We sell pool care online, direct to owners of family pools, and want a cordless robot that cleans the pool floor by itself. In this class most of our returns are for water in the electrics, clogging and parcel damage.

1. We need 30,000 a year. It will retail at about €170, so the factory cost may be €60 with battery.
2. It cleans floors of up to 70 m², flat or gently dished, under up to 2 m of water. It runs 1.5 hours a charge in the 12 V, 30 W class.
3. It turns back at walls unaided and does not retrace one track.
4. It holds 1.5 L of leaves and grit and keeps back sand from 0.25 mm up.
5. The owner can empty and rinse it in a minute without tools.
6. It weighs at most 6 kg and measures at most 430 × 360 × 240 mm. In its carton it survives a 0.8 m drop.
7. Dropped in at the pool's edge, it sinks and lands the right way up.
8. It gets hauled out full of water. For some seconds the grip carries 300 N, the foremost ground contact 300 N and the main ground contact on one side 150 N.
9. The electrics meet IP68 in chlorinated water. The outside stands years of sun.
10. It charges from our stock adapter (13.5 V, 1.8 A, 5.5 × 2.1 mm barrel plug). The battery stays under 100 Wh, for simple parcel rules. The charge state can be read from the pool's edge.
11. A small child's finger (IEC 61032, 5.6 mm) cannot reach anything driven. Out of the water, the robot stops within two minutes.
12. The maker is an injection moulder with hand assembly. Its largest press is 500 t, and it has no two-component press.

The designer's answer:

## What the pool asks for

The robot must lift sand, move itself and reverse on 30 W. At 30 W, 1.5 hours takes 45 Wh. Two metres of water press on every seal with 20 kPa. The worst mechanical loads come at the pool's edge, when the robot is full of water.

## Moving and sucking with the same water

| Option | Motors and sealed shafts | Verdict |
|---|---|---|
| One pump, two driven wheels | 3 | Travel needs only about 3 N × 0.2 m/s = 0.6 W, yet costs two geared motors |
| One pump, turning nozzle | 2 | The second drive must swing an outlet that leaves can jam |
| Two opposed pumps, one running at a time | 2 | Chosen: identical pumps, free wheels, no gears |

The €60 aim settles this. The running pump draws water through two floor slots and the filter, then throws it out at one end. The jet pushes the robot the other way. When the wheel pulses stop at a wall, the other pump takes over.

The impeller is 55 mm across with 25 mm pitch. At 3,200 rpm it would move 25 mm × 53 rev/s × 22.6 cm² = 3.0 L/s without slip. I count on 2 L/s. Through two slots of 92 × 18 mm that is 0.6 m/s at the floor. Just outside the outlet the jet fills some 12 cm² at about 1.7 m/s, so the thrust is 2 kg/s × 1.7 m/s ≈ 3 N.

That thrust needs 3 N × 25 mm / 2π = 12 mN·m before losses. Seal friction, swirl and a clogged mesh come on top. A brushed 555-size motor gives 65 mN·m and drives the impeller directly. Its own ball bearings take the thrust.

## Shutting the idle outlet

An open idle outlet would let the pump draw unfiltered water. A hinged acetal flap leans 28° over each outlet. It weighs 0.02 N in water and falls shut, and suction then holds it. The jet's pressure, ½ × 1,000 × 1.7² on 12 cm², is about 1.7 N, so it needs no spring or actuator.

Behind each flap, two vanes and four louvres straighten the jet. Their slots are about 4.4 mm high, which stops the 5.6 mm finger.

Each pump draws through the 11.5 mm between its motor cap and its duct. With the top lifted off, a finger could reach the impeller there. The plate that holds the shaft seals in is therefore also a grille across the pump's mouth, with slots of at most 4.4 mm. Its rim leaves the water 9.2 mm of the 11.5 mm.

## Not retracing a track

Each jet rocks the robot onto its leading guide wheel, which stands in a fork set by hand within ±20°. At 3° the nose wheel, 161 mm from the main axle, bends the run to 161 / tan 3° ≈ 3.1 m radius. The tail wheel is 34 mm across against 44 mm at the nose, so it hangs 5 mm clear and the main wheels stay down in a dished floor.

## Keeping water out

Everything electrical sits in or on one screwed pod, and all wires stay inside it. A magnetic coupling would avoid shaft seals but costs more, so each shaft runs through two 5 × 12 × 4 lip seals. The two motors lie end to end and are longer together than the room inside the lid. Each therefore enters from outside on a cap with an O-ring. The lid's 3 mm silicone cord is squeezed to 2.3 mm.

Three cells would hold 27.8 Wh and last 0.9 hours. Six 18650 cells, three in series and two in parallel, hold 55.5 Wh. The two motors share one plug type. The other plugs differ in pitch or pin count, and a battery plug pressed onto a motor's socket, or the reverse, reaches only one pole. Each motor has a wire loop, so a pump can be drawn out and unplugged with the lid on.

## Landing on its wheels

Two steel bars of 30 × 100 × 20 mm (0.47 kg each) lie low, and two foam floats sit under the shoulders. I estimate the centre of buoyancy 9 mm above that of mass. A loose bar would hammer its pocket in a parcel drop, so each is bedded in hot-melt under a cemented cover.

## Opening, emptying, hauling out

The base is the debris tray, and the filter lies on it. Two side latches hold the top. Each is a 2.8 mm acetal arm with about 2.25 mm of hook, and should open at some 18 N. Tabs at nose and tail only guide the top, so two hands are enough. Rubber flaps keep debris in the tray, and screened drains let the water out.

- **Main wheel, 150 N:** the 6 mm axle is carried at both ends, 31.3 mm apart. It sees 150 × 17 × 14.3 / 31.3 = 1,165 N·mm, or 55 MPa.
- **Nose wheel, 300 N:** 228 N of it acts level, 29.5 mm below the root of the fork's hollow 14 mm stem. That gives about 31 MPa if the thrust collar takes none of it.
- **Grip, 300 N:** a tongue cemented into a channel joins the handle's halves from foot to foot. I estimate 25 MPa, still to be tested.

## Pieces, materials and processes

At 30,000 a year moulds pay for nearly everything. Shell and base each project under 1,000 cm². At 0.4 t/cm² that is below 400 t, so each is one piece.

| Pieces | Material | Process and what it asks |
|---|---|---|
| Shell | ASA, for sun | Injection moulding; draft, 3.5 mm wall |
| Spine | PC-ABS | Injection moulding; leaning shut-offs at the windows |
| Base, handle, ducts, brush strips, ballast covers | ABS, which cements well | Injection moulding; slides for the axle holes |
| Pod, motor caps, sensor tube | PC-ABS | Injection moulding; slides for ports and bores |
| Outlet flaps, latches, forks, wheels | Acetal, for sliding and flexing | Injection moulding |
| Impellers, filter frame | PP-GF30 | Injection moulding; frame moulded onto the mesh |
| Tyres, rim band | TPE | Tyres moulded over placed hubs; band stretched on |
| Rubber flaps, pod seal, switch boot, charge cap | Silicone | Compression moulding |
| Mesh, drain screens, pod gasket | Polyester weave, foam | Steel-rule die |
| Axles, electrodes | Stainless 316 | Cold heading |
| Ballast | Steel S235 | Sawn bar, powder coated |

With no two-component press, the hubs are placed in a second mould as inserts, and the rim band is a separate piece.

Motors, cells, lip seals, O-rings, magnets, pins, clips and stainless screws are bought.

## Building and servicing it

1. Build each pump on its cap and fit both to the pod's lid.
2. Fill the pod's body with switch, socket, battery and boards, then close it and add the ducts.
3. Screw handle, latches, floats and pod to the shell. Hang the flaps and screw on the spine, which traps them.
4. Fit band, rubber flaps, brushes, wheels, ballast and forks to the base.
5. Lay in the filter and press the top on.

Service runs backwards, mostly with a screwdriver. Cemented, glued and welded joints stay closed.

## Check against the brief

The model doesn't yet include three changes required below: the soft lips at the latch gaps, an air vent in the filter and more room for the front flap's tip.

1. **Cost:** not costed. Whether it keeps to €60 has to be worked out from quotes before release. Free wheels, brushed motors, passive flaps and lip seals serve it.
2. **Run time and floor:** to be tested. 55.5 Wh / 30 W = 1.85 h when new, so 1.5 h leaves 19% for the cut-off, the electronics and ageing together. Covering 70 m² is to be tested too.
3. **Walls and track:** to be tested.
4. **Debris:** volume met, about 2 L under the filter against 1.5 L. Keeping back sand is missed: the mesh opening is 180 µm, but a gap of about 1.3 mm between each latch and the shell leads past it. Before release each latch gap must get a soft lip. Its shape has to be worked out: it must also close some 0.6 mm at each side of the arm, and must leave the arm the 1 mm or so that it bends outward there as it opens. Whether that keeps back the sand is to be tested. The wheel wells have no air vents, since 4 mm holes there would let sand past the mesh too, and wet mesh over them would hold the air back.
5. **Emptying:** two latches and a lift-out filter, no tools. The minute is to be tested.
6. **Mass and size:** met, about 5.1 kg of the 6 kg, and 385 × 325 × 210 mm of the 430 × 360 × 240 mm. The carton drop is to be tested.
7. **Landing:** to be tested. The 9 mm margin is small. It would be 10 mm, but without vents I estimate that 0.14 L of air stays low down, in the wheel wells. Its 1.4 N acts about 30 mm below the centre of some 45 N of buoyancy, which takes 1.4 × 30 / 45 ≈ 1 mm off the margin. It also leaves only 5.6 − 1.4 = 4.2 N to sink the robot. A filter still wet from rinsing can hold air in the tray too, and some 0.43 L of it would keep the robot afloat. Wet 180 µm mesh holds back about 4 × 0.072 / 0.00018 = 1,600 Pa, while air in the level tray, 37.5 mm deep, presses with only 370 Pa. So the filter must get a vent that passes air when wet and still stops sand, perhaps a patch of water-repellent mesh. Its size has to be worked out, and the test must also be made with a wet filter.
8. **Hauling out:** to be tested. By calculation the main axle holds: 55 MPa against the 200 MPa or so at which annealed 316 yields. The nose wheel's 4 mm pin can see 300 × 19.9 / 4 = 1,490 N·mm, about 240 MPa, at which annealed 316 can give way, so it is bought cold-drawn. The fork's pivot, the grip, and the latches with their screws are still unproven.
9. **IP68 and sun:** to be tested. The switch boot is squeezed least midway between its two screws; how much squeeze is left there must be worked out. Spine, handle and base rely on their pigment against sun. If weathering shows that this isn't enough, they must change to ASA.
10. **Charging:** plug and battery limit met: the socket takes the adapter's plug, and 55.5 Wh is under 100 Wh. The light shines through three 1 mm bars of the nose; its visibility is to be tested.
11. **Finger:** met by the size of the slots, both closed and with the top lifted off. The switch still works then, but the 4.4 mm slots of the pumps' grilles stop the 5.6 mm finger; the flow that they cost is to be measured. The water electrodes limit such a run; the stopping time is to be tested.
12. **Maker:** met: under 400 t by the press estimate above, against 500 t, and no piece needs a two-component press.

The front flap's tip passes the spine's ramp with only 1.2 mm to spare, so grit there can hold it open and let unfiltered water in. The ramp's edge must move away from the flap; how far is still to be settled, then tried with grit.

design.py (build123d, millimetres) builds the pieces and their assembly, and ends with product, the parts list, where each made piece names the folder of its shop programs. Its other words: bodies: what moves as one, the first standing still; joins: how the copies of a body hold; joints: a tree, each at 0 in the pose drawn; holds_by: the pair that keeps a setting, or hand, or load; lifted: off the floor for this move; flexible: thin and springy; stops: copies that meet at the end of a range; rolls: how it runs on the floor; cables: drawn only; order: each copy with the way it comes from, and how far; show: about six seconds of the product at work; along: threaded on before the wire is fixed; limbs: a latch, tab or flap that bends as part of its piece; yearly: how many are made in a year; spec: the ratings, loads, sizes and flows of such a product; drives: what moves each axis. Part 1 of 3:

FILE: design.py
"""Cordless jet-driven pool floor cleaner. The nose points to -y; the floor is z = 0."""
import math
from functools import cache

from build123d import *


ENDS = SIDES = (-1, 1)  # nose and tail; left and right
PILOT = {2.2: 1.7, 2.9: 2.3, 3.5: 2.8, 4.2: 3.3}  # cored holes for thread-forming screws
BOSS_D = 7
CORNER_R, LEDGE_R, TIGHT_R = 1.75, 1.5, 0.8  # inside corners: half of a 3.5 wall; under narrow ledges and roofs; where a neighbour leaves no more room
COVE_SUNK = 0.2  # a fillet between sculpted faces starts so far inside each

# ---- Shell
WALL = 3.5
RIM_Z = 57  # the shell's lower edge
# Stations from nose to tail on the right half: rim (x, y), top of the side wall, top of the facet, seam with the spine, depth of the scoop
STATIONS = [
    ((0, -192), (0, -191, 65), (0, -171, 88), (0, -166, 93), 0),
    ((44, -191), (43, -190, 66), (35, -169, 88), (22, -163, 94), 0),
    ((82, -187), (81, -186, 70), (69, -169, 88), (39, -156, 98), 2),
    ((112, -177), (111, -176, 80), (98, -162, 94), (48, -144, 106), 5),
    ((135, -156), (134, -155, 94), (120, -142, 108), (53, -128, 116), 8),
    ((151, -122), (150, -121, 111), (133, -113, 122), (58, -105, 126), 10),
    ((159, -78), (157.5, -78, 123), (139, -74, 131), (64, -72, 135), 9),
    ((162, -25), (160.5, -25, 130), (142, -25, 136), (69, -25, 143), 9),
    ((162, 30), (160.5, 30, 134), (143, 30, 139), (70, 28, 146), 9),
    ((160, 78), (158, 78, 135), (142, 78, 139), (67, 76, 147), 7),
    ((156, 118), (154, 116, 131), (138, 112, 135), (61, 110, 143), 4),
    ((147, 148), (145, 143, 121), (131, 134, 128), (54, 132, 137), 2),
    ((128, 170), (126, 159, 110), (112, 147, 121), (44, 147, 129), 1),  # the tail, from here on
    ((90, 184), (89, 170, 104), (79, 156, 118), (30, 155, 125), 0),
    ((45, 190), (45, 176, 102), (42, 162, 118), (15, 158, 123), 0),
    ((0, 192), (0, 178, 102), (0, 164, 118), (0, 159, 123), 0),
]
CREASE_BLEND = 2
GLOW_Y, GLOW_BAR, GLOW_SKIN = (-183, -178, -173), (24.5, 2.7), 1  # three bars of thin wall, through which the light shows
TAB_W, TAB_LOW, TAB_R = 52, 40, 9  # the tabs at nose and tail, as thick as the wall
TAB_LEAN = 3  # of their sides, along which the halves of the mould shut on each other
TAB_PLAY = 0.8  # they guide the top onto the base and do not catch, so that one hand on each latch opens it
TRAY_WINDOW = [(30, -154), (45, -112), (45, 112), (35, 146)]  # under the spine
SPINE_SEATS = [(x * 53, y, z) for x in SIDES for y, z in ((-78, 133), (78, 148))]
SPINE_GATE, GATE_WINDOW = (70.2, 15, 141.3), (3.2, 9, 5)  # where the spine is fed; width, length and draft of the window that clears its vestige
POD_SEATS, POD_SEAT_Z = [(x * 58, y * 40) for x in SIDES for y in ENDS], 101
FILTER_RIBS, RIB_PLAY = (3, 5, 6, 9, 11, 13), 0.5  # stations where a rib keeps the filter's rim from lifting, and its play

# ---- Spine and outlets
SPINE_WALL, SPINE_GAP, SPINE_SUNK, SPINE_BLEND, RECESS_BLEND = 3, 0.4, 6, 2, 0.8
SKIRT_CLEAR, SKIRT_PARTING = 0.8, 0.55  # the skirt's foot stands clear of the tray's rounded corner; its mould parts so far above it
# Along the spine: y, height of its crown, fall of its flank at x = 60
CROWN = [(-174, 85, 20), (-162, 99, 20), (-150, 112, 19), (-138, 124, 19), (-124, 135, 19), (-110, 145, 20), (-96, 153, 20), (-76, 159, 18),
         (-45, 165, 14), (0, 170, 12), (45, 173, 13), (88, 171, 14), (114, 165, 15), (133, 154, 16), (150, 137, 16), (168, 116, 16)]
FLAP_Y, FLAP_Z, FLAP_LEAN, FLAP_OPEN = 95, 144, 28, 80  # the front hinge
FLAP_W, FLAP_L, FLAP_T, EAR_W, EAR_L, FLAP_PIN = 56, 32.5, 2.4, 5.5, 5.5, 3  # the ears are as thick as the pins
REAR_RISE = 15  # the rear outlet and its pump stand this much higher
RAMP_Y, RAMP_HALF = 113, 36.5
RAMPS = {-1: (115.5, 22.5), 1: (129.5, 4)}  # nose, tail: height of the ramp under the flap, and its fall in degrees
HOOD_W, HOOD_SLOPE, BETWEEN_EARS = 59, 55, FLAP_W - 2 * EAR_W - 0.6

# ---- Handle: front and rear edge of its seam, from the right foot to the middle of the grip
HANDLE = [((81, 37, 136), (142, 77, 133)), ((77, 64, 148), (124, 104, 151)), ((71, 87, 161), (107, 124, 165)), ((65, 109, 174), (90, 141, 178)),
          ((56, 129, 187), (71, 156, 191)), ((46, 142, 197), (55, 165, 199)), ((31, 148, 204), (35, 170, 204)), ((0, 149, 205), (0, 171, 205))]
HANDLE_HALF, HANDLE_WALL, TOE_R = 4.6, 2.4, 5
FOOT_Z, FOOT_LENGTH, SOLE_INSET = 125, 0.8, 3.5  # floor of the shell's pockets; their length in rows; how far a sole lies inside the seam
FOOT_SCREWS = [(0.39, 0.27), (0.39, 0.75)]  # row and share of the width
SOLE_GATE, GATE_HOLE = (0.4, 0.5), 5  # where the underside is fed, and the hole in the shell's pocket that clears its vestige
# From foot to foot a tongue of the top is cemented into a channel of the underside, so that 300 N bend the grip with about 25 MPa
SPAR_ROWS, SPAR_T, SPAR_LAP, CHANNEL_T = (1.2, 12.8), 1.6, 3.2, 1.4
FOOT_DRAIN, GRIP_VENTS, GRIP_VENT_D = (0.39, 0.39), [(6.3, 0.28), (6.3, 0.72)], 3  # it floods through each sole and vents under the grip

# ---- Side latch
LATCH_W, LATCH_T, LATCH_X, LATCH_LOW, LATCH_FLARE = 30, 2.8, 157.2, 27, 4
LATCH_TOP, LATCH_SCREW_X, LATCH_SCREW_Y, LATCH_ROOT, LATCH_HOOK = 118, 145.5, 8, 78, 2.4  # behind the shell
# The latches hook on abreast of the ballast; the base cannot rock on them, as the rim bears on the band at both ends
LATCH_PLAY, CATCH_PLAY = 0.15, 0.5  # behind each hook; above each hook, where latch, shell, band and base stray by 0.3 together

# ---- Base, band, wheels; what lies under the band or inside
FLOOR_Z, BASE_TOP, BASE_INSET = 14, 55, 6
KNEE = [42, 42, 40, 37, 35, 35, 35, 34, 34, 35, 36, 37, 39, 41, 42, 42]  # by station: where the wall turns into the bevel
BILGE = [36, 36, 36, 35, 32, 27, 22, 20, 20, 22, 27, 32, 35, 36, 36, 36]  # and how far inside the rim the floor begins
BASE_RIBS = (2, 3, 4, 5, 6, 9, 10, 11, 12, 13)  # stations where a rib stiffens the wall and carries the filter
BAND_LOW, BAND_INSET, BAND_T, BAND_GRIP = 48, 0.6, 2.4, 0.4
BAND_BEAD, BEAD_PLAY = 1.4, 0.2  # the band's bead snaps under the base's flange, with so much play
BAND_LEAD = (2, 2.3, 29)  # height, foot and angle of the lead-in on its lip, which centres the filter
WHEEL_D, WHEEL_W, TRACK, AXLE_Y, AXLE_D = 70, 22, 250, 7, 6
TYRE_T, TREAD_NOTCHES, HUB_BACK, HUB_FRONT = 3.5, 24, 16.6, 14
WEB_R = 1.3  # where the web of any wheel meets its hub and its rim
MAGNET_D, MAGNET_T, MAGNET_R, MAGNETS, MAGNET_COVER = 10, 5, 24, 4, (13.6, 1.2)  # north and south in turn: +-5.5 mT at the Hall switch
AXLE_HEAD, AXLE_GRIP, AXLE_TIP = (11, 2), 38.4, 3  # across and high; from head to groove; from there to the tip
AXLE_CLIP, GUIDE_CLIP = (5, 11, 0.7), (3.2, 7, 0.6)  # E-clips DIN 6799: groove, outside, thickness
WELL_X, WELL_L, ARCH_Z = 108, 78, 44  # the wheel well's inner face and length, the top of its arch
HANGER_X, HANGER_W, HANGER_R = 139.3, 30, 7
GUIDE_D, GUIDE_W, GUIDE_Y, GUIDE_SWING = 44, 18, 154, 20
TAIL_D = 34  # the tail wheel hangs 5 clear, so that the robot rocks on its main wheels and these stay down in a dished floor
GUIDE_PIN = (4, 26)  # across, from head to groove
GUIDE_WELL, STOP_R, STOP_D, FORK_LUG = 54, 20, 4, 5
STEM_D, STEM_WALL, STEM_FILLET, PIVOT_D, PIVOT_TOP = 14, 2.2, 1, 21, 61
YOKE_T, ARM_W, THRUST_D, THRUST_H = 4, 22, 24, 1  # only the thrust collar bears on the well's roof, so that a knock cannot prise at the stop lug
VENT_D, WELL_NOTCH = 4, (10, 2)  # the drain holes in the handle's soles; the notches that let the air out of the pod's well
INLET_X, INLET_Y, INLET_L, INLET_W, INLET_TOP = 58, 100, 92, 18, 29
INLET_STUDS, INLET_STUD_Y = (-36, -12, 12, 36), 14
DRAIN_X, DRAIN_Y, DRAIN_L, DRAIN_W = 62, -138, 36, 12
DRAIN_STUDS, DRAIN_STUD_Y, SCREEN = (-14, 14), 12, (42, 18, 3)
RUBBER_T, STUD_D = 1.5, 3
BRUSH_Y, BRUSH_L, BRUSH_T, BRUSH_R, BRUSH_ROOT, BRUSH_PLAY = 75, 100, 5, 1.2, 7, 0.3
BRUSH_DIMPLE = (3.2, 1)  # in the roof of each slot, across and deep: it clears the vestige of the strip's gate
TUFTS, TUFT_D, TUFT_HOLE, TUFT_ROOT, TUFT_TRIM = 20, 2, 1.8, 5, 15.5  # trimmed 1.5 longer than the floor is far, so that they scrub it with about 0.5 N a strip
TUFT_LEAN = 44  # of their tips, as the floor bends them
# Steel low and foam high put the centre of buoyancy 9 above that of mass, so that it lands on its wheels; without them it lies 4 below.
# Flooded it weighs 4.2 N, with 0.14 L of air left in the wheel wells, level about the main axle within 0.03 N m. Each jet pushes 45 or more above the drag, with 0.13 N m, and so rocks it
# onto the leading guide wheel, which then steers. Dry, it rests on the nose wheel.
BALLAST, BALLAST_X = (30, 100, 20), 68  # flat bar 30 x 20 to EN 10058, centred on the axle
POCKET, POCKET_R, POCKET_WALL, COVER_T, COVER_RIM = (31.4, 101.4, 23), 1, 2.8, 2.5, (1.6, 2)  # takes the largest bar with its coat, and is sealed
FLOAT_X, FLOAT_Y, FLOAT_Z, FLOAT_POSTS, FLOAT_SEAT = (72, 138), (-80, 80), (82, 116), (-50, 16), 107

# ---- Filter
FRAME_T, FRAME_INSET, FRAME_RIB, MESH_T = 3, 7, 5, 0.5
FRAME_PLAY = 1  # round the pod, the wheel arches and the pivots
FRAME_BARS_X, FRAME_BARS_Y = (-88, -36, 36, 88), (-122, -78, -26, 30, 78, 122)

# ---- Pod
POD_WALL, POD_LOW, POD_STEP, POD_SPLIT, POD_FLANGE_T = 3.5, 24, 60, 86, 4
GASKET_T, GASKET_EDGES = 3, (1.5, 6)  # soft foam under the step, squeezed by a third: it seals on the filter and takes up the tolerances
POD_LOWER, POD_UPPER, POD_FLANGE = (80, 106, 10), (100, 122, 12), (126, 146, 16)  # width, length, corner radius
POD_EDGE_R = 2  # round its floor, which stays flat under the switch's boot
SEAL_PATH, SEAL_D, GROOVE_W, GROOVE_H, GROOVE_R = (100.6, 122.6, 12.3), 3, 4, 2.3, 0.5
LID_SCREWS = [(x * a, y * b) for a, b in ((21, 68.5), (51, 61), (57.5, 22)) for x in SIDES for y in ENDS]
DOME_W, DOME_TOP, END_PLATE_W, END_PLATE_T = 48, 157, 69, 3.6
VAULT_RIBS = (-22, 0, 22)
PORT_Z, PORT_OUT, PORT_D, PORT_SCREW = 71, 8, 12, 13.5
PORT_FLANGE_T, TUBE_L = 2.5, 48
PORT_GLAND, GLAND_LEAD = (PORT_D + 3.2, 2.7), (1.2, 20)  # squeezes an O-ring 12 x 2 by 0.4; length and angle of the lead-in before it, to ISO 3601-2
PICKUP_D, PICKUP_L = 4.6, 12.6  # the light guide's rod, which ends 0.7 before the LEDs
FINGER_T, FINGER_W = 1.4, 20  # it parts into three fingers, one for each bar of the nose
FINGERS = [(-180.6, 72.6, 20), (-176.2, 78, 45), (-173.1, 82, 85)]  # y and z of the tip, and how steeply it points up
SWITCH_Y, SOCKET_Y, RING_SCREW_X, TETHER_X, COLLAR_D, COLLAR_H, SKID_X = -40, 40, 14.5, 17, 14, 6, 35
ELECTRODES, ELECTRODE = [(x * 24, -43.5) for x in SIDES], (3, 11.5, 8, 2)  # M3 shank and head: across, long
ELECTRODE_PLAIN, ELECTRODE_KEY = 4, (2.5, 1.3)  # the shank is plain where it is sealed; the head's hexagon socket
ELECTRODE_GLAND, ELECTRODE_BOSS = (5.4, 2.4), (8, 2)  # squeezes an O-ring 3 x 1.5 by a fifth; the nut's seat inside
TAG_T, TAG_REACH, TAG_HIGH = 0.8, 6, 8  # a ring terminal with its barrel bent up
CELL_D, CELL_L, CELL_PITCH, PACK_Z = 18.4, 65, 19.6, 49  # 18650 cells, 3 in series of 2 in parallel
HOLDER_T, HOLDER_SIZE, HOLDER_SCREW_Y, HOLDER_SEAT = 4, (61.6, 42, 4), 36, 34.5
HOLDER_X = (CELL_L - HOLDER_T) / 2  # flush with the cells' ends, so that the straps keep the cells in
STRAP_T, STRAP_W = 0.2, 8
BOARD_T, MAIN_BOARD, MAIN_HOLES, MAIN_Z, MAIN_NOTCH = 1.6, (91, 80), (41, 31), 73.5, (6, 16)
# Sockets on the main board: place, pins, pitch, and the height at which the wires enter. Only the two motors share a plug, with one pin-out;
# the battery's is three ways wide with its middle empty, so that neither lead reaches both poles of the other's socket.
PLUGS = {"battery": ((-10, 31), 3, 3.96, 9), "charger": ((12, 31), 2, 2.5, 6), "front motor": ((0, 14), 2, 3.96, 9), "rear motor": ((0, 0), 2, 3.96, 9),
         "switch": ((0, -33), 4, 2, 5), "light": ((13, -33), 3, 2.5, 6), "hall": ((31, 0), 3, 2, 2.5)}
LIGHT_BOARD, LIGHT_Y, HALL_BOARD = (54, 22.3), -53, (46, 7.6, 1)
LIGHT_LEADS, HALL_LEADS = [(9.8, 78), (13, 78), (16.2, 78)], [(-17.5, -2), (-20.5, 0), (-17.5, 2)]  # wire holes: x and z in the pod; on the board

# ---- Pumps, along the axis from the motor's face
MOTOR_Y, PUMP_Z = 60, 118
MOTOR_D, MOTOR_L, MOTOR_PILOT, MOTOR_HOLES = 36, 57, 13, 25  # the 555 can's face: pilot 13, two M3 holes 25 apart
SHAFT_D, SHAFT_L, SHAFT_FLAT = 5, 26, 2
SHAFT_LEAD = (0.6, 1.6)  # the tip and the end of the flat are ramped at 20 degrees for the seals' lips
END_COVER, LEAD_X = (28, 12, 2.5), 11  # insulates the brush terminals; the leads leave it downward
CAP_T, CAP_BORE, CAP_SCREWS = 3.5, 40, [(x * 29.5, y * 19) for x in SIDES for y in ENDS]
LIP_D, LIP_W, LIP_Z, RETAINER_T, RETAINER_SCREW = 12, 4, 4.3, 1.7, 12.5  # shaft seals 5 x 12 x 4 in a straight seat, 12 H8 to ISO 6194
LIP_OVERSIZE, LIP_SPARE = 0.2, 0.4  # of a seal's rubber rim; in the seat's depth
IMPELLER_D, HUB_D, HUB_Z, HUB_L, BLADES, BLADE_SWEEP, BLADE_PITCH, BLADE_T = 55, 12, 15, 13, 3, 96, 25, 1.9  # about 7200 L/h and 3 N of thrust at 3200 rpm
DUCT_BORE, DUCT_WALL, DUCT_MOUTH, DUCT_THROAT, DUCT_SCREW_X, DUCT_LIP = 56.2, 2, 15, 29.5, 36, 24.8
DUCT_PLAY, DUCT_SLOT = 0.15, 0.8  # one ear of the duct centres on its boss; the other is slotted, as the distance of the bosses scatters by 0.3
VANE_T, VANE_X = 1.2, 9  # two upright vanes take the swirl out of the jet
LOUVRES, LOUVRE_LOW, LOUVRE_PITCH, LOUVRE_DEEP = 4, 3.3, 5.5, 6  # they level it; their slots of about 4.5 stop the small child's finger of IEC 61032, which is 5.6
GRILLE_T, GRILLE_BARS, GRILLE_PITCH = 4.3, 9, 5.5  # across the pump's mouth; its slots of 4.4 at most stop that finger when the top is off
GRILLE_BAR, GRILLE_RIM, GRILLE_SPINE = 1.2, 1.6, 3  # widths; it ends 2 before the blades, and leaves the way to the lid's screws free


# ---------------------------------------------------------------- Drafted features
def lean(height, degrees=1.0):
    """How far a drafted face moves over that height."""
    return abs(height) * math.tan(math.radians(degrees))


def peg(at, d, h, draft=0.6, way=(0, 0, 1)):
    """A boss or a core pin: d across at its start, narrowing over h along way (against it, if h is negative)."""
    plane = Plane(at, z_dir=Vector(way) * math.copysign(1, h))
    return Solid.make_cone(d / 2, d / 2 - lean(h, draft), abs(h), plane) if draft else Solid.make_cylinder(d / 2, abs(h), plane)


def outline(corners, r, z):
    """A level polygon with round corners."""
    wire = Wire.make_polygon([(p[0], p[1], z) for p in corners])
    return Face(wire).fillet_2d(r, wire.vertices()).outer_wire() if r > 0 else wire


def slab(w, l, r, z0, z1, at=(0, 0), draft=1.0):
    """A block, w x l with corner radius r at z0, that narrows toward z1."""
    def rectangle(less, z):
        return outline([(at[0] + a * (w / 2 - less), at[1] + b * (l / 2 - less)) for a, b in ((-1, -1), (1, -1), (1, 1), (-1, 1))], r and r - less, z)
    if not draft:
        return Solid.extrude(Face(rectangle(0, z0)), (0, 0, z1 - z0))
    return Solid.make_loft([rectangle(0, z0), rectangle(lean(z1 - z0, draft), z1)], ruled=True)


def across(profile, x0, x1):
    """A profile of (y, z) corners, drawn out along x."""
    return Solid.extrude(Face(Wire.make_polygon([(x0, y, z) for y, z in profile])), (x1 - x0, 0, 0))


def corners_of(part, inside=True, degrees=30):
    """The edges at which two faces of a body meet in an inside corner (or an outside one) of more than so many degrees."""
    first, found = {}, ShapeList()
    for face in part.faces():
        for edge in face.edges():
            if edge in first:
                at = edge.position_at(0.5)
                a, b = face.normal_at(at), first[edge].normal_at(at)
                if a.get_angle(b) > degrees and (a.cross(b).dot(edge.tangent_at(0.5)) < 0) == inside:
                    found.append(edge)
            first[edge] = face
    return found


def level(edges, *heights):
    """Those of the edges that lie at one of these heights."""
    return edges.filter_by(lambda e: any(all(abs(e.position_at(t).Z - z) < 0.01 for t in (0, 0.5, 1)) for z in heights))


def rounded(body, r, *heights):
    """The body with its edges at these heights rounded."""
    return body.fillet(r, level(body.edges(), *heights))


def sunk(room, body, r):
    """The room less a body that reaches into it, rounded where the two meet, which makes a moulding's inside corner. r = 0 leaves it sharp."""
    before = {*room.edges(), *body.edges()}
    room = room.cut(body).solid()
    return room.fillet(r, [e for e in corners_of(room, inside=False) if e not in before]) if r else room


def footed(body, z, r, way=1):
    """A body that stands on (1) or hangs from (-1) a level face at z, with a fillet round its root and a thin sole in the wall behind that face."""
    size = body.bounding_box()
    body = body.fuse(slab(size.size.X + 2 * r + 0.4, size.size.Y + 2 * r + 0.4, 0, z, z - way / 2, tuple(size.center())[:2], 0)).solid()
    return body.fillet(r, level(corners_of(body), z))


def grown(size, by):
    """A rounded rectangle's width, length and radius, with its outline moved outward."""
    return size[0] + 2 * by, size[1] + 2 * by, size[2] + by


# ---------------------------------------------------------------- Sculpted bodies
def ring(half):
    """A closed outline, symmetric about x = 0, through the points of its right half from nose to tail."""
    half = [Vector(p) for p in half]
    ways = [Vector(half[1].X, 0, 0), Vector(-half[-2].X, 0, 0)]
    right = Edge.make_spline(half, ways, parameters=list(range(len(half))), scale=False)
    left = Edge.make_spline([Vector(-p.X, p.Y, p.Z) for p in half[::-1]], ways[::-1], parameters=list(range(len(half))), scale=False)
    return Wire([right, left])


def headings(half):
    """The way that such an outline runs at each of its points."""
    return [Vector(1, 0, 0), *(((b - p).normalized() + (p - a).normalized()).normalized() for a, p, b in zip(half, half[1:], half[2:])), Vector(-1, 0, 0)]


def inset(half, by, z):
    """Those points in plan, moved inward (by one size, or one for each), at height z."""
    flat = [Vector(p[0], p[1], z) for p in half]
    return [p + Vector(-t.Y, t.X, 0) * d for p, t, d in zip(flat, headings(flat), by if isinstance(by, list) else [by] * len(flat))]


RIM, SEAM = [s[0] for s in STATIONS], [s[3] for s in STATIONS]
TIP_Y = RIM[-1][1]


def plan(by, z):
    """The rim's outline, moved inward."""
    return ring(inset(RIM, by, z))


def plan_slab(by, z0, z1, draft=1.0):
    """A block of the rim's outline, moved inward by so much at z0, that narrows toward z1."""
    return Solid.make_loft([plan(by, z0), plan(by + lean(z1 - z0, draft), z1)], ruled=True)


def spine_prism(by, draft=1.0):
    """The spine's outline, moved inward, from below the deck to above the crown; a positive draft narrows it upward."""
    tilt = math.tan(math.radians(draft))
    return Solid.make_loft([ring(inset(SEAM, [by + (z - p[2]) * tilt for p in SEAM], z)) for z in (70, 190)], ruled=True)


@cache
def hull(wall=0.0):
    """The shell's outer body: skirt, side wall, facet and scoop. With wall: the room inside it. Its middle, under the spine, is cut away later."""
    crease, brow, seam = ([Vector(s[k]) for s in STATIONS] for k in (1, 2, 3))
    scoop = [[b + (e - b) * t - Vector(0, 0, 4 * s[4] * t * (1 - t)) for b, e, s in zip(brow, seam, STATIONS)] for t in (0.25, 0.5, 0.75)]
    rings = [inset(RIM, -0.35, TAB_LOW - 2 - wall), inset(RIM, 0, RIM_Z + 1), crease, brow, *scoop, seam]
    if wall:
        moved = [inset(RIM, wall - 0.35, TAB_LOW - 2 - wall), inset(RIM, wall, RIM_Z + 1)]
        for k in range(2, len(rings)):
            moved.append([])
            for i, (p, t) in enumerate(zip(rings[k], headings(rings[k]))):
                before, after = (t.cross(rings[j + 1][i] - rings[j][i]).normalized() for j in (k - 1, min(k, len(rings) - 2)))
                moved[k].append(p - (before + after) * (wall / (1 + before.dot(after))))
        rings = moved
    strips, start = [rings[:2]], rings[1]
    for k in (2, 3):
        a, b = ([p + (q - p).normalized() * min(CREASE_BLEND, 0.4 * (q - p).length) for p, q in zip(rings[k], rings[j])] for j in (k - 1, k + 1))
        strips += [[start, a], [a, [(p + q * 2 + r) / 4 for p, q, r in zip(a, rings[k], b)], b]]
        start = b
    past = [p + (p - q).normalized() * 2 for p, q in zip(rings[-1], rings[-2])]
    top = inset([(x * 0.5, y * 0.8) for x, y, _ in SEAM], 0, 185 - wall)
    strips += [[start, *rings[4:-1], past], [past, top]]
    faces = [f for strip in strips for f in Shell.make_loft([ring(r) for r in strip], ruled=len(strip) == 2).faces()]
    return Solid(Shell([*faces, Face(ring(rings[0])), Face(ring(top))])).fix()


def under_seam(drop):
    """All that lies lower than the seam between spine and shell, less drop."""
    side = [Vector(-200, SEAM[k][1], SEAM[k][2] - drop) for k in (0, 3, 5, 6, 7, 8, 9, 10, 11, 12)]
    a, b = side[0] + Vector(0, -14, -8), side[-1] + Vector(0, 24, -14)
    corners = [b, Vector(-200, 260, b.Z), Vector(-200, 260, 20), Vector(-200, -260, 20), Vector(-200, -260, a.Z), a]
    return Solid.extrude(Face(Wire([Edge.make_spline([a, *side, b]), *(Edge.make_line(p, q) for p, q in zip(corners, corners[1:]))])), (400, 0, 0))


@cache
def dome(wall=0.0):
    """The spine's crowned surface as a body, wider than the spine; with wall, its inner face."""
    sections = []
    for k, (y, crown, fall) in enumerate(CROWN):
        before, after = CROWN[max(k - 1, 0)], CROWN[min(k + 1, len(CROWN) - 1)]
        rise = (after[1] - before[1]) / (after[0] - before[0])
        arch = []
        for x in range(-78, 79, 13):
            s = x / 60
            arch.append(Vector(x, y, crown - fall * (0.3 * s ** 2 + 0.7 * s ** 4) - wall * math.hypot(1, rise, fall * (0.6 * s + 2.8 * s ** 3) / 60)))
        corners = [arch[-1], Vector(78, y, 10), Vector(-78, y, 10), arch[0]]
        sections.append(Wire([Edge.make_spline(arch, parameters=list(range(len(arch)))), *(Edge.make_line(p, q) for p, q in zip(corners, corners[1:]))]))
    return Solid.make_loft(sections)


def rise(end):
    return REAR_RISE if end > 0 else 0


def hinge_plane(end):
    """At the hinge of the nose's (-1) or the tail's (1) flap: y runs up the shut flap, z out of it."""
    a = math.radians(FLAP_LEAN)
    return Plane((0, end * FLAP_Y, FLAP_Z + rise(end)), x_dir=(-end, 0, 0), z_dir=(0, end * math.cos(a), math.sin(a)))


def pump_plane(end):
    """On the face of that end's motor: z runs out along its shaft, y up."""
    return Plane((0, end * MOTOR_Y, PUMP_Z + rise(end)), x_dir=(-end, 0, 0), z_dir=(0, end, 0))


def channel(end, wall=0.0):
    """The jet's way out: a ramp, and two cheeks that close in toward the tip. With wall: the body round it."""
    ramp_z, fall = RAMPS[end]
    sections = []
    for y in (70, 180):
        z = ramp_z - (y - RAMP_Y) * math.tan(math.radians(fall)) - wall / math.cos(math.radians(fall))
        half = RAMP_HALF - (y - RAMP_Y) / 4 + wall
        sections.append(Wire.make_polygon([(x, end * y, h) for x, h in ((-half, z), (half, z), (half + lean(90, 3), z + 90), (-half - lean(90, 3), z + 90))]))
    return Solid.make_loft(sections, ruled=True)


def recess(end, wall=0.0):
    """That channel, up to the leaning wall in which the flap hangs, and blended along its cheeks."""
    hollow = channel(end, wall).split(hinge_plane(end).offset(3.8 - wall * 0.68), Keep.TOP).solid()
    corners = [e for e in hollow.edges() if abs(e.center().X) > 5 and e.bounding_box().min.Z < RAMPS[end][0] + 3 and min(abs(v.Y) for v in e.vertices()) < 150]
    return hollow.fillet(SPINE_BLEND + wall, corners)


def hood(end, wall=0.0, width=HOOD_W):
    """The bevel above an outlet, which lets the flap swing up. With wall: the body behind it."""
    z, slope = FLAP_Z + rise(end) + 2.4 - wall * 0.95, math.tan(math.radians(HOOD_SLOPE))
    profile = [(FLAP_Y + 4, z), (FLAP_Y, z), (FLAP_Y - 20, z + 20 * slope), (FLAP_Y + 4, z + 20 * slope)]
    return across([(end * y, h) for y, h in profile], -width / 2, width / 2)


def along(rows, t):
    """A point on the smooth curve through rows of points; t counts the rows."""
    k = min(int(t), len(rows) - 2)
    a, b, u = rows[k], rows[k + 1], t - k
    p, q = (b - rows[k - 1]) / 2 if k else b - a, (rows[k + 2] - a) / 2 if k + 2 < len(rows) else b - a
    return a * ((1 + 2 * u) * (1 - u) ** 2) + p * (u * (1 - u) ** 2) + b * (u * u * (3 - 2 * u)) + q * (u * u * (u - 1))


def on_handle(t, share, side=1):
    """A point of the handle's seam face. t runs from 0 at one foot to 14 at the other, share from the front edge (0) to the rear (1)."""
    front, rear = (along([Vector(row[k]) for row in HANDLE] + [Vector(-row[k][0], *row[k][1:]) for row in HANDLE[-2::-1]], t) for k in (0, 1))
    p = front + (rear - front) * share
    return Vector(side * p.X, p.Y, p.Z)


def handle_rows(wall=0.0):
    """The two ends of the seam at each section of the handle, and how far the round toe narrows it there."""
    last, pace = 2 * len(HANDLE) - 2, 30  # about 30 from row to row
    toe = [(TOE_R * (1 - math.cos(a)) + 0.3 * a, TOE_R * (1 - math.sin(a))) for a in map(math.radians, (20, 40, 60, 80))]
    steps = [((d + wall) / pace, narrow) for d, narrow in toe] + [(0.38, 0), (0.65, 0)] + [(k / 2, 0) for k in range(2, last)]
    steps = [*steps, (last / 2, 0), *((last - t, narrow) for t, narrow in steps[::-1])]
    return [(on_handle(t, 0), on_handle(t, 1), narrow) for t, narrow in steps]


@cache
def handle_body(half, wall=0.0):
    """The upper (1) or lower (-1) half of the handle, solid. With wall: the room inside it, which reaches 1 past the seam."""
    sections = []
    for a, b, narrow in handle_rows(wall):
        way = (b - a).normalized()
        a, b = a + way * (narrow + wall), b - way * (narrow + wall)
        up, corner = Vector(0, 0, half * (HANDLE_HALF - wall * 1.1 - narrow * 0.2)), way * (4 - wall)
        sunk = Vector(0, 0, -half * bool(wall))
        top = [a + up + corner, b + up - corner]
        sections.append(Wire([Edge.make_bezier(a + sunk, a + up * 0.7 + corner * 0.1, a + up + corner * 0.4, top[0]), Edge.make_line(*top),
                              Edge.make_bezier(top[1], b + up - corner * 0.4, b + up * 0.7 - corner * 0.1, b + sunk), Edge.make_line(b + sunk, a + sunk)]))
    return Solid.make_loft(sections)


def foot(side, by, z0, z1):
    """The outline of a handle's foot, moved outward, as a block that widens upward."""
    corners = [on_handle(t, share, side) for t, share in ((0, 0), (0, 1), (FOOT_LENGTH, 1), (FOOT_LENGTH, 0))][::side]
    corners = [Vector(p.X, p.Y) for p in corners]
    outward = [(q - p).normalized().cross(Vector(0, 0, 1)) for p, q in zip(corners, corners[1:] + corners[:1])]
    def at(more, z):
        return outline([tuple(p + (m + n) * (more / (1 + m.dot(n)))) for p, m, n in zip(corners, outward[-1:] + outward, outward)], max(3 + more, 1.5), z)
    return Solid.make_loft([at(by, z0), at(by + lean(z1 - z0), z1)], ruled=True)


@cache
def tub(wall=0.0):
    """The base's outer body under its flange: an upright wall, and a bevel down to the floor. With wall: the room inside."""
    knee = [Vector(p.X, p.Y, z + wall * 0.4) for p, z in zip(inset(RIM, BASE_INSET + 0.4 + wall, 0), KNEE)]
    bilge = inset(RIM, [b + wall * 0.4 for b in BILGE], FLOOR_Z + wall)
    return Solid.make_loft([plan(BASE_INSET + wall, BASE_TOP + (5 if wall else -1)), ring(knee), ring(bilge)], ruled=True)


# ---------------------------------------------------------------- Shell, spine, handle
def shell_dents(wall=0.0):
    """What is sunk into the shell from above: the spine's tray, the pod's four cups and the pockets of the handle's feet. With wall: the bodies round them."""
    tray = spine_prism(-SPINE_GAP - wall * 0.85, -1).cut(under_seam(SPINE_SUNK + wall)).solid()
    if not wall:
        tray = tray.cut(tray_cove(lean(SPINE_SUNK) - SPINE_GAP, under_seam(SPINE_SUNK), -1, 1)).solid()
    tray = tray.cut(*(peg((x, y, z - wall), 12 - 2 * wall * 0.8, -30, -1) for x, y, z in SPINE_SEATS))
    cups = [peg((x, y, POD_SEAT_Z + WALL - wall), 9 + 2 * wall * 0.8, 50, -0.75) for x, y in POD_SEATS]
    return [tray, *cups, *(rounded(foot(side, 0.5 + wall, FOOT_Z - wall, 150), CORNER_R + wall, FOOT_Z - wall) for side in SIDES)]


def top_of(body, x, y, more, end=max):
    """The point of a body's top (or, with min, its bottom) over a place, raised by so much."""
    return Vector(x, y, end(p.Z for p, _ in body.find_intersection_points(Axis((x, y, 0), (0, 0, 1)))) + more)


def cove(loop, corner, on_face, behind, leg):
    """A fillet between an upright wall and a sculpted face, from points all round: in the corner, on the face and in the material behind.
    It runs so far up the wall (down, if negative); loop draws a closed line through such points."""
    on_wall = [p + Vector(0, 0, leg) for p in corner]
    middle = [(a + 2 * p + b) / 4 for a, p, b in zip(on_wall, corner, on_face)]
    strips = [[on_wall, middle, on_face], [on_face, behind], [behind, on_wall]]
    return Solid(Shell([f for strip in strips for f in Shell.make_loft([loop(points) for points in strip], ruled=len(strip) == 2).faces()])).fix()


def tray_cove(by, body, outward, upward):
    """The fillet between a wall on the spine's outline, moved inward by so much, and that body's top.
    It lies outside (1) or inside (-1) the wall, and over (1) or under (-1) the face."""
    wall = ring(inset(SEAM, by + outward * COVE_SUNK, 0)).edges().sort_by(Axis.X)[-1]
    path, leg = [wall.geom_adaptor().Value(k / 3).Coord() for k in range(3 * len(SEAM) - 2)], CORNER_R + COVE_SUNK
    on_face, beyond = ([top_of(body, p.X, p.Y, -upward * COVE_SUNK) for p in inset(path, -outward * k * leg, 0)] for k in (1, 2))
    corner = [2 * a - b for a, b in zip(on_face, beyond)]
    behind = [p + Vector(0, 0, q.Z - upward * CORNER_R) for p, q in zip(inset(path, outward * CORNER_R / 2, 0), corner)]
    return cove(ring, corner, on_face, behind, upward * leg)


def pocket_cove(pocket):
    """The body round the right foot's pocket, with its fillet to the deck."""
    deck = Face.make_surface_from_array_of_points([[top_of(hull(WALL), x, y, COVE_SUNK) for x in range(71, 150, 6)] for y in range(30, 111, 20)], tol=0.02)
    return foot(1, 0.5 + WALL + 1.3 * CORNER_R, FOOT_Z - 2 * WALL, 150).cut(sunk(Solid.extrude(deck, (0, 0, -30)), pocket, CORNER_R)).solid()


@cache
def shell_room(wall):
    """What lies inside the shell; at its full wall, with its inside corners rounded."""
    tray, *cups, left, right = shell_dents(wall)
    room = hull(wall).cut(tray)
    if wall < WALL:
        return room.cut(*cups, left, right)
    for cup in cups:
        room = sunk(room, cup, CORNER_R)
    right = pocket_cove(right)
    return room.cut(tray_cove(-SPINE_GAP - wall * 0.85, hull(wall), 1, -1)).cut(right, right.mirror(Plane.YZ))


FLOAT_POST_X = sum(FLOAT_X) / 2
FLOAT_SCREWS = [(side * FLOAT_POST_X, y) for side in SIDES for y in FLOAT_POSTS]
LATCH_SCREWS = [(side * LATCH_SCREW_X, AXLE_Y + k * LATCH_SCREW_Y) for side in SIDES for k in ENDS]
HANDLE_SCREWS = [on_handle(t, share, side) for side in SIDES for t, share in FOOT_SCREWS]
HANDLE_DRAINS = [on_handle(*FOOT_DRAIN, side) for side in SIDES]
FRAME_TOP = BASE_TOP + FRAME_T


def wall_ribs(stations, width, length, z0, z1, draft):
    """Ribs that stand square to the rim at those stations, on both sides."""
    middles = inset(RIM, length / 2, 0)
    ribs = [slab(width, length, 0, z0, z1, draft=draft).moved(Location(p, (0, 0, math.degrees(math.atan2(t.Y, t.X)))))
            for k, (p, t) in enumerate(zip(middles, headings(middles))) if k in stations]
    return ribs + [rib.mirror(Plane.YZ) for rib in ribs]


def glow_steps():
    """The stepped recess behind the nose's three bars, open toward the light guide's fingers."""
    crease, brow = (Vector(p) for p in STATIONS[0][1:3])
    slope, (width, high) = (brow.Z - crease.Z) / (brow.Y - crease.Y), GLOW_BAR
    corners = []
    for y in GLOW_Y:
        front, back = ((edge, crease.Z + slope * (edge - crease.Y) - GLOW_SKIN * math.hypot(1, slope)) for edge in (y - high / 2, y + high / 2))
        corners += [(front[0] - 0.1, corners[-1][1] if corners else crease.Z), front, back]
    corners.append((corners[-1][0] + 0.3, crease.Z))
    return across(corners, -width, width) & slab(width, 400, 0, crease.Z, brow.Z)


def gate_window():
    """Cored from below through the edge of the tray's floor."""
    (x, y, z), (width, length, draft) = SPINE_GATE, GATE_WINDOW
    return slab(width, length, 0, z - 5.5, z + 1.3, (x, y), draft)


def tab_outline(less=0.0):
    """A tab seen from its end, moved inward by so much; y is its height, and it runs on above the rim."""
    with BuildSketch(mode=Mode.PRIVATE) as tab:
        Polygon(*((side * (TAB_W / 2 - less + math.tan(math.radians(TAB_LEAN)) * (z - RIM_Z)), z)
                  for side, z in ((-1, TAB_LOW + less), (1, TAB_LOW + less), (1, RIM_Z + 5), (-1, RIM_Z + 5))), align=None)
        fillet(tab.vertices().group_by(Axis.Y)[0], TAB_R - less)
    return tab.sketch


def make_shell():
    with BuildPart() as inside:  # bosses and ribs
        add([peg((x, y, LATCH_TOP), BOSS_D, 30, -0.6) for x, y in LATCH_SCREWS])
        add([peg((x, y, FLOAT_SEAT), BOSS_D - 0.5, 35, -0.6) for x, y in FLOAT_SCREWS])
        add([slab(1.4, 20, 0, FLOAT_Z[1], 142, at, -0.6) for at in FLOAT_SCREWS])
        add(wall_ribs(FILTER_RIBS, 1.2, 12, FRAME_TOP + FRAME_RIB + RIB_PLAY, 140, -0.55))
        add(hull(WALL / 2), mode=Mode.INTERSECT)
    with BuildPart() as shell:
        add(hull())
        for dent in shell_dents():
            add(dent, mode=Mode.SUBTRACT)
        add(shell_room(WALL), mode=Mode.SUBTRACT)
        add(inside.part)
        add([glow_steps(), gate_window()], mode=Mode.SUBTRACT)
        # The skirt is cut back to the rim, but for a tab at each end
        with BuildSketch(Plane.XZ) as below:
            with Locations((0, RIM_Z - 20)):
                Rectangle(400, 40)
            add(tab_outline(), mode=Mode.SUBTRACT)
        extrude(below.sketch, amount=200, both=True, mode=Mode.SUBTRACT)
        lead_in = [(TIP_Y - WALL - 1, TAB_LOW + 6), (TIP_Y - WALL / 2, TAB_LOW - 1), (TIP_Y - WALL - 1, TAB_LOW - 1)]
        add([across([(end * y, z) for y, z in lead_in], -TAB_W, TAB_W) for end in ENDS], mode=Mode.SUBTRACT)
        with BuildSketch(Plane.XY.offset(RIM_Z + 10)) as window:
            Polygon(*TRAY_WINDOW, *((-x, y) for x, y in TRAY_WINDOW[::-1]), align=None)
            fillet(window.vertices(), 8)
        extrude(window.sketch, amount=100, mode=Mode.SUBTRACT)
        holes = [peg((x, y, z + 1), 3.3, -WALL - 2, 0) for x, y, z in SPINE_SEATS]
        holes += [peg((x, y, POD_SEAT_Z - 1), 3.9, WALL + 2, 0) for x, y in POD_SEATS]
        holes += [peg((p.X, p.Y, FOOT_Z + 1), d, -WALL - 2, 0) for places, d in ((HANDLE_SCREWS, 4.6), (HANDLE_DRAINS, VENT_D + 1), ([on_handle(*SOLE_GATE)], GATE_HOLE))
                  for p in places]
        holes += [peg((x, y, LATCH_TOP), PILOT[2.9] + 0.1, 15, 0.5) for x, y in LATCH_SCREWS]
        holes += [peg((x, y, FLOAT_SEAT), PILOT[2.9] + 0.1, 17 if y < 0 else 23, 0.5) for x, y in FLOAT_SCREWS]
        add(holes, mode=Mode.SUBTRACT)
    return shell.part


@cache
def spine_room(wall):
    """What lies inside and under the spine; at its full wall."""
    room, r = (dome(wall) & spine_prism(wall)).solid(), SPINE_WALL / 2 if wall == SPINE_WALL else 0
    if r:
        room = room.fillet(r, corners_of(room, inside=False, degrees=15).sort_by(Axis.Z)[-2:])
    room = room.fuse(under_seam(SPINE_SUNK - SKIRT_CLEAR - (0 if r else SKIRT_PARTING)))
    for end in ENDS:
        room = sunk(room, recess(end, wall), r)
    return room


def make_spine():
    with BuildPart() as bosses:
        add([peg(at, BOSS_D, 25, -0.6) for at in SPINE_SEATS])
        add(dome(SPINE_WALL / 2), mode=Mode.INTERSECT)
    with BuildPart() as spine:
        add(dome())
        add(spine_prism(0), mode=Mode.INTERSECT)
        fillet(spine.faces().sort_by(Axis.Z)[-1].edges(), SPINE_BLEND)
        for end in ENDS:
            add(recess(end), mode=Mode.SUBTRACT)
        crown = spine.faces().filter_by(lambda f: f.center().Z > FLAP_Z).sort_by(SortBy.AREA)[-1]
        fillet([e for e in crown.edges() if abs(e.center().Y) > MOTOR_Y], RECESS_BLEND)
        add([hood(end) for end in ENDS], mode=Mode.SUBTRACT)
        add(spine_room(SPINE_WALL).cut(*(hood(end, SPINE_WALL, BETWEEN_EARS) for end in ENDS)), mode=Mode.SUBTRACT)
        add(bosses.part)
        add([peg(at, PILOT[2.9] + 0.1, 9.5, 0.5) for at in SPINE_SEATS], mode=Mode.SUBTRACT)
        # A window for each flap, with a notch for each of its ears
        half, ear, sill = FLAP_W / 2 + 0.5, FLAP_W / 2 - EAR_W - 0.6, RAMP_Y  # the ramp starts clear of the flap's swing
        corners = [(half, sill), (half, FLAP_Y - EAR_L - 0.8), (ear, FLAP_Y - EAR_L - 0.8), (ear, FLAP_Y - 1.8)]
        with BuildSketch(Plane.XY.offset(100)):
            for end in ENDS:
                Polygon(*((end * x, end * y) for x, y in corners[::-1]), *((-end * x, end * y) for x, y in corners), align=None)
        extrude(amount=90, dir=(0, 0, 1), mode=Mode.SUBTRACT)
        add([channel(end) & slab(2 * half, 8, 0, 100, 190, (0, end * (RAMP_Y + 2)), 0) for end in ENDS], mode=Mode.SUBTRACT)  # the ramp runs on under the flap
    return spine.part


def make_outlet_flap():
    """Hinge on the x axis; it hangs along -y."""
    with BuildPart() as flap:
        with BuildSketch() as blade:
            with Locations((0, FLAP_T / 2)):
                Rectangle(FLAP_W, FLAP_L + FLAP_T / 2, align=(Align.CENTER, Align.MAX))
            fillet(blade.vertices().group_by(Axis.Y)[0], 2.5)
        extrude(amount=FLAP_T / 2, both=True)
        fillet(flap.edges().filter_by(Axis.X).group_by(Axis.Y)[-1], FLAP_T / 2 - 0.05)
        with Locations(*((side * (FLAP_W - EAR_W) / 2, (EAR_L - 2) / 2) for side in SIDES)):
            Box(EAR_W, EAR_L + 2, FLAP_PIN)
        add([peg((side * FLAP_W / 2, 0, 0), FLAP_PIN - 0.1, side * 4.2, 0, (1, 0, 0)) for side in SIDES])  # moulded pins
    return flap.part


def spar(middle, thick, half):
    """A rib along the handle, so far behind its middle line, that stands on the upper (1) or lower (-1) half and reaches past the seam."""
    (first, last), sections = SPAR_ROWS, []
    for t in (first + (last - first) * k / 40 for k in range(41)):
        at, run = on_handle(t, 0.5), on_handle(t + 0.05, 0.5) - on_handle(t - 0.05, 0.5)
        way = on_handle(t, 1) - at
        way /= Vector(run.X, run.Y).normalized().cross(Vector(way.X, way.Y)).length  # one step of it is 1 square to the rib
        root, tip = Vector(0, 0, half * (HANDLE_HALF - HANDLE_WALL * 0.75)), Vector(0, 0, -half * SPAR_LAP / 2)
        wide, narrow = thick / 2 + lean(SPAR_LAP), thick / 2
        sections.append(Wire.make_polygon([at + way * (middle + k) + z for k, z in ((-wide, root), (wide, root), (narrow, tip), (-narrow, tip))]))
    return Solid.make_loft(sections, ruled=True)


def make_handle_top():
    with BuildPart() as inside:  # screw bosses and tongue
        for p in HANDLE_SCREWS:
            add(peg((p.X, p.Y, FOOT_Z + HANDLE_WALL), 8.4, 30, -0.6).split(foot_plane(math.copysign(1, p.X)).offset(2.9), Keep.BOTTOM))
        add(spar(0, SPAR_T, 1))
    with BuildPart() as top:
        add(handle_body(1))
        add(handle_body(1, HANDLE_WALL), mode=Mode.SUBTRACT)
        add(inside.part)
        add([peg((p.X, p.Y, FOOT_Z + HANDLE_WALL), PILOT[4.2] + 0.1, p.Z + 1 - FOOT_Z - HANDLE_WALL, 0.5) for p in HANDLE_SCREWS], mode=Mode.SUBTRACT)
    return top.part


def foot_plane(side):
    """The seam face at a foot, taken as flat; z points up out of it."""
    middle = on_handle(0.45, 0.5, side)
    normal = (on_handle(0.45, 1, side) - middle).cross(on_handle(FOOT_LENGTH, 0.5, side) - on_handle(0.1, 0.5, side)) * side
    return Plane(middle, z_dir=normal)


def sole_cove():
    """The fillet round the root of the right sole."""
    steps = 8  # along each side and each corner
    def points(by, more):
        sides = foot(1, by, FOOT_Z, 160).faces().sort_by(Axis.Z)[0].outer_wire().order_edges()
        return [top_of(handle_body(-1), *tuple(side.position_at(k / steps))[:2], more, min) for side in sides for k in range(steps)]
    def loop(at):
        return Wire([Edge.make_spline([*at, at[0]][k:k + steps + 1], parameters=list(range(steps + 1))) for k in range(0, len(at), steps)])
    corner, on_face = (points(by - SOLE_INSET, COVE_SUNK / 2) for by in (0, LEDGE_R))  # the sole's draft sinks it into the wall
    return cove(loop, corner, on_face, points(-SOLE_INSET - 1, 1.5), -HANDLE_WALL)


def make_handle_underside():
    with BuildPart() as under:
        add(handle_body(-1))
        # A flat sole under each foot stands in the shell's pocket
        add([foot(side, -SOLE_INSET, FOOT_Z, 160).split(foot_plane(side).offset(-2), Keep.BOTTOM) for side in SIDES])
        root = sole_cove()
        add([root, root.mirror(Plane.YZ)])
        add(handle_body(-1, HANDLE_WALL), mode=Mode.SUBTRACT)
        add([rounded(foot(side, -SOLE_INSET - HANDLE_WALL, FOOT_Z + HANDLE_WALL, 160), TIGHT_R, FOOT_Z + HANDLE_WALL) for side in SIDES], mode=Mode.SUBTRACT)
        add([peg((p.X, p.Y, FOOT_Z - 1), d, HANDLE_WALL + 2, 0) for places, d in ((HANDLE_SCREWS, 4.6), (HANDLE_DRAINS, VENT_D)) for p in places], mode=Mode.SUBTRACT)
        add([peg(on_handle(t, share, side), GRIP_VENT_D, -2 * HANDLE_HALF, 0) for side in SIDES for t, share in GRIP_VENTS], mode=Mode.SUBTRACT)
        add([spar(k * ((SPAR_T + CHANNEL_T) / 2 + 0.15), CHANNEL_T, -1) for k in ENDS])  # 0.1 for the cement on each side
    return under.part

def make_side_latch():
    """As on the right side, centred on y = 0."""
    back, toe, hook = LATCH_X - LATCH_T, LATCH_SCREW_X - 4.5, ARCH_Z - CATCH_PLAY
    with BuildPart() as latch:
        with BuildSketch(Plane.XZ) as profile:
            with BuildLine():
                Polyline((LATCH_X, ARCH_Z - 3), (LATCH_X, LATCH_TOP - 2), (LATCH_X - 2, LATCH_TOP), (toe, LATCH_TOP), (toe, LATCH_TOP - LATCH_T), (back, LATCH_TOP - LATCH_T - 0.15),
                         (back, hook), (back - LATCH_HOOK, hook), (back - LATCH_HOOK, hook - 1.2), (back + 0.3, ARCH_Z - 6.5), (LATCH_X + LATCH_FLARE - 1.6, LATCH_LOW), (LATCH_X + LATCH_FLARE, LATCH_LOW + 0.4))
                RadiusArc((LATCH_X + LATCH_FLARE, LATCH_LOW + 0.4), (LATCH_X, ARCH_Z - 3), 33)
            make_face()
        extrude(amount=LATCH_W / 2, both=True)
        inward, high = Plane((back + 0.5, 0, LATCH_TOP - 1), x_dir=(0, 1, 0), z_dir=(-1, 0, 0)), LATCH_TOP - 1 - LATCH_ROOT
        add(inward * slab(LATCH_W + 0.1, 2 * LATCH_TOP, 0, -12, 0, draft=0).fuse(slab(LATCH_W, 2 * LATCH_TOP, 0, 0, 20, draft=0.7)), mode=Mode.INTERSECT)
        slope = Plane((back + 0.5, 0, LATCH_ROOT), z_dir=(high, 0, back - 1.5 - toe))
        add([(inward * slab(1.9, high + 1, 0, 0, 13, (k * (LATCH_W / 2 - 2), (high + 1) / 2), 0.7)).split(slope, Keep.TOP) for k in (-1, 0, 1)])  # gussets
        add([peg((LATCH_SCREW_X, k * LATCH_SCREW_Y, LATCH_TOP + 1), 3.2, -LATCH_T - 2, 0) for k in ENDS], mode=Mode.SUBTRACT)
    return latch.part


def make_float():
    """Closed-cell foam under each shoulder, centred on x = 0."""
    with BuildPart() as block:
        add(slab(FLOAT_X[1] - FLOAT_X[0], FLOAT_Y[1] - FLOAT_Y[0], 20, *FLOAT_Z, (0, sum(FLOAT_Y) / 2), 2))
        fillet(block.faces().sort_by(Axis.Z)[-1].edges(), 4)
        add([peg((0, y, FLOAT_Z[0]), 16, FLOAT_SEAT - FLOAT_Z[0], 2) for y in FLOAT_POSTS], mode=Mode.SUBTRACT)
        add([peg((0, y, FLOAT_SEAT), BOSS_D, 10, -1) for y in FLOAT_POSTS], mode=Mode.SUBTRACT)
    return block.part


# ---------------------------------------------------------------- Base, wheels, filter
AXLE_Z, GUIDE_Z, FLOOR_TOP, ROOF_Z = WHEEL_D / 2, GUIDE_D / 2, FLOOR_Z + WALL, BASE_TOP - WALL
POCKET_TOP, POCKET_OUTSIDE = FLOOR_TOP + POCKET[2], grown((*POCKET[:2], 0), POCKET_WALL)
STOP_ANGLE = math.radians(GUIDE_SWING) + math.asin((FORK_LUG + STOP_D) / 2 / STOP_R)
LATCH_GAP, LATCH_SEAT_X = LATCH_W + 1.2, LATCH_X - LATCH_T - LATCH_PLAY


def wheel_arch(side, wall=0.0):
    """The top of a wheel well, which rises through the filter."""
    drum = peg((side * (TRACK / 2 - 20), AXLE_Y, AXLE_Z), WHEEL_D + 6 + 2 * wall, side * 40, 0, (1, 0, 0))
    arch = (drum & slab(WHEEL_W + 6 + 2 * wall, 100, 0, ROOF_Z - 1 + wall * 0.7, 80, (side * TRACK / 2, AXLE_Y))).solid()
    return arch.fillet(LEDGE_R + wall, corners_of(arch, inside=False).sort_by(Axis.Z)[-2:])


def base_wells(wall=0.0):
    """Sunk into the base from below: the wells of the pod and the four wheels. With wall: the bodies round them."""
    wells = []
    for k in SIDES:
        inner, outer = WELL_X - lean(AXLE_Z - 5, 0.5) - wall, 170 if wall else 151.8
        wells.append(slab(outer - inner, WELL_L + 0.6 + 2 * wall, 2.5 + wall, 5, ROOF_Z + wall, (k * (inner + outer) / 2, AXLE_Y), 0.5))
        wells.append(slab(GUIDE_WELL + 1 + 2 * wall, GUIDE_WELL + 2 + 4 * wall, 4 + wall, 5, ROOF_Z + wall, (0, k * (GUIDE_Y + 1 + wall))))
    return [slab(*grown(POD_LOWER, 1.7 + wall), 5, BASE_TOP + (0 if wall == WALL else 8)), *(well if wall else rounded(well, LEDGE_R, ROOF_Z) for well in wells)]


def base_dents(wall=0.0):
    """Sunk into its floor: the inlet funnels and the brush slots. With wall: the bodies round them."""
    dents, funnel_top, slot_top = [], INLET_TOP - WALL + wall, FLOOR_Z + BRUSH_ROOT + wall * 0.85
    for k in SIDES:
        funnel = slab(INLET_L + 7 + 2 * wall, INLET_W + 12 + 2 * wall, 5 + wall, 10, funnel_top, (k * INLET_X, k * (INLET_Y + 3)), 2)
        slot = slab(BRUSH_L + BRUSH_PLAY + 1.7 * wall, BRUSH_T + BRUSH_PLAY + 1.7 * wall, BRUSH_R + wall * 0.85, 13, slot_top, (k * INLET_X, k * BRUSH_Y), 0.6)
        dents += [funnel if wall else rounded(funnel, LEDGE_R, funnel_top), rounded(slot, TIGHT_R + wall / 2, slot_top)]
    return dents


@cache
def base_room(wall):
    """What lies inside the base; at its full wall, with its inside corners rounded."""
    room = tub(wall)
    if wall < WALL:
        for body in (*base_wells(wall), *base_dents(wall), *(wheel_arch(side, wall) for side in SIDES)):
            room = room.cut(body)
        return room
    room = room.fillet(WALL, corners_of(room, inside=False, degrees=15).sort_by(Axis.Z)[:4]).split(Plane.XY.offset(BASE_TOP), Keep.BOTTOM).solid()
    for well in base_wells(wall):
        before = {*room.edges(), *well.edges()}
        room = room.cut(well).solid()
        roots = corners_of(room, inside=False)
        room = room.fillet(CORNER_R, [e for e in roots - level(roots, BASE_TOP) if e not in before])
    for dent in base_dents(wall):
        room = room.cut(footed(dent, FLOOR_TOP, CORNER_R))
    return room


def hanger(side):
    """Hangs from the wheel well's roof, outside the wheel."""
    with BuildPart() as plate:
        with BuildSketch(Plane.YZ):
            with Locations((AXLE_Y, AXLE_Z)):
                Circle(HANGER_R)
            with Locations((AXLE_Y, ROOF_Z + 0.5)):
                Rectangle(HANGER_W, 1)
            make_hull()
        extrude(amount=TRACK, both=True)
        add(slab(WALL, 2 * HANGER_W, 0, ROOF_Z + 1, FLOOR_Z, (side * (HANGER_X + WALL / 2), AXLE_Y), 0.55), mode=Mode.INTERSECT)
    return plate.part


def axle_hole(side):
    return peg((side * (WELL_X - WALL - 0.2), AXLE_Y, AXLE_Z), AXLE_D + 0.2, side * (AXLE_GRIP + 1), 0, (1, 0, 0))


def well_notches():
    """In the top of the pod well's rear wall, which is uppermost when the robot hangs by its handle."""
    width, depth = WELL_NOTCH
    return [slab(width, 2 * WALL, 0, BASE_TOP - depth, BASE_TOP + 1, (side * POD_LOWER[0] / 4, POD_LOWER[1] / 2 + 2.5), -3) for side in SIDES]
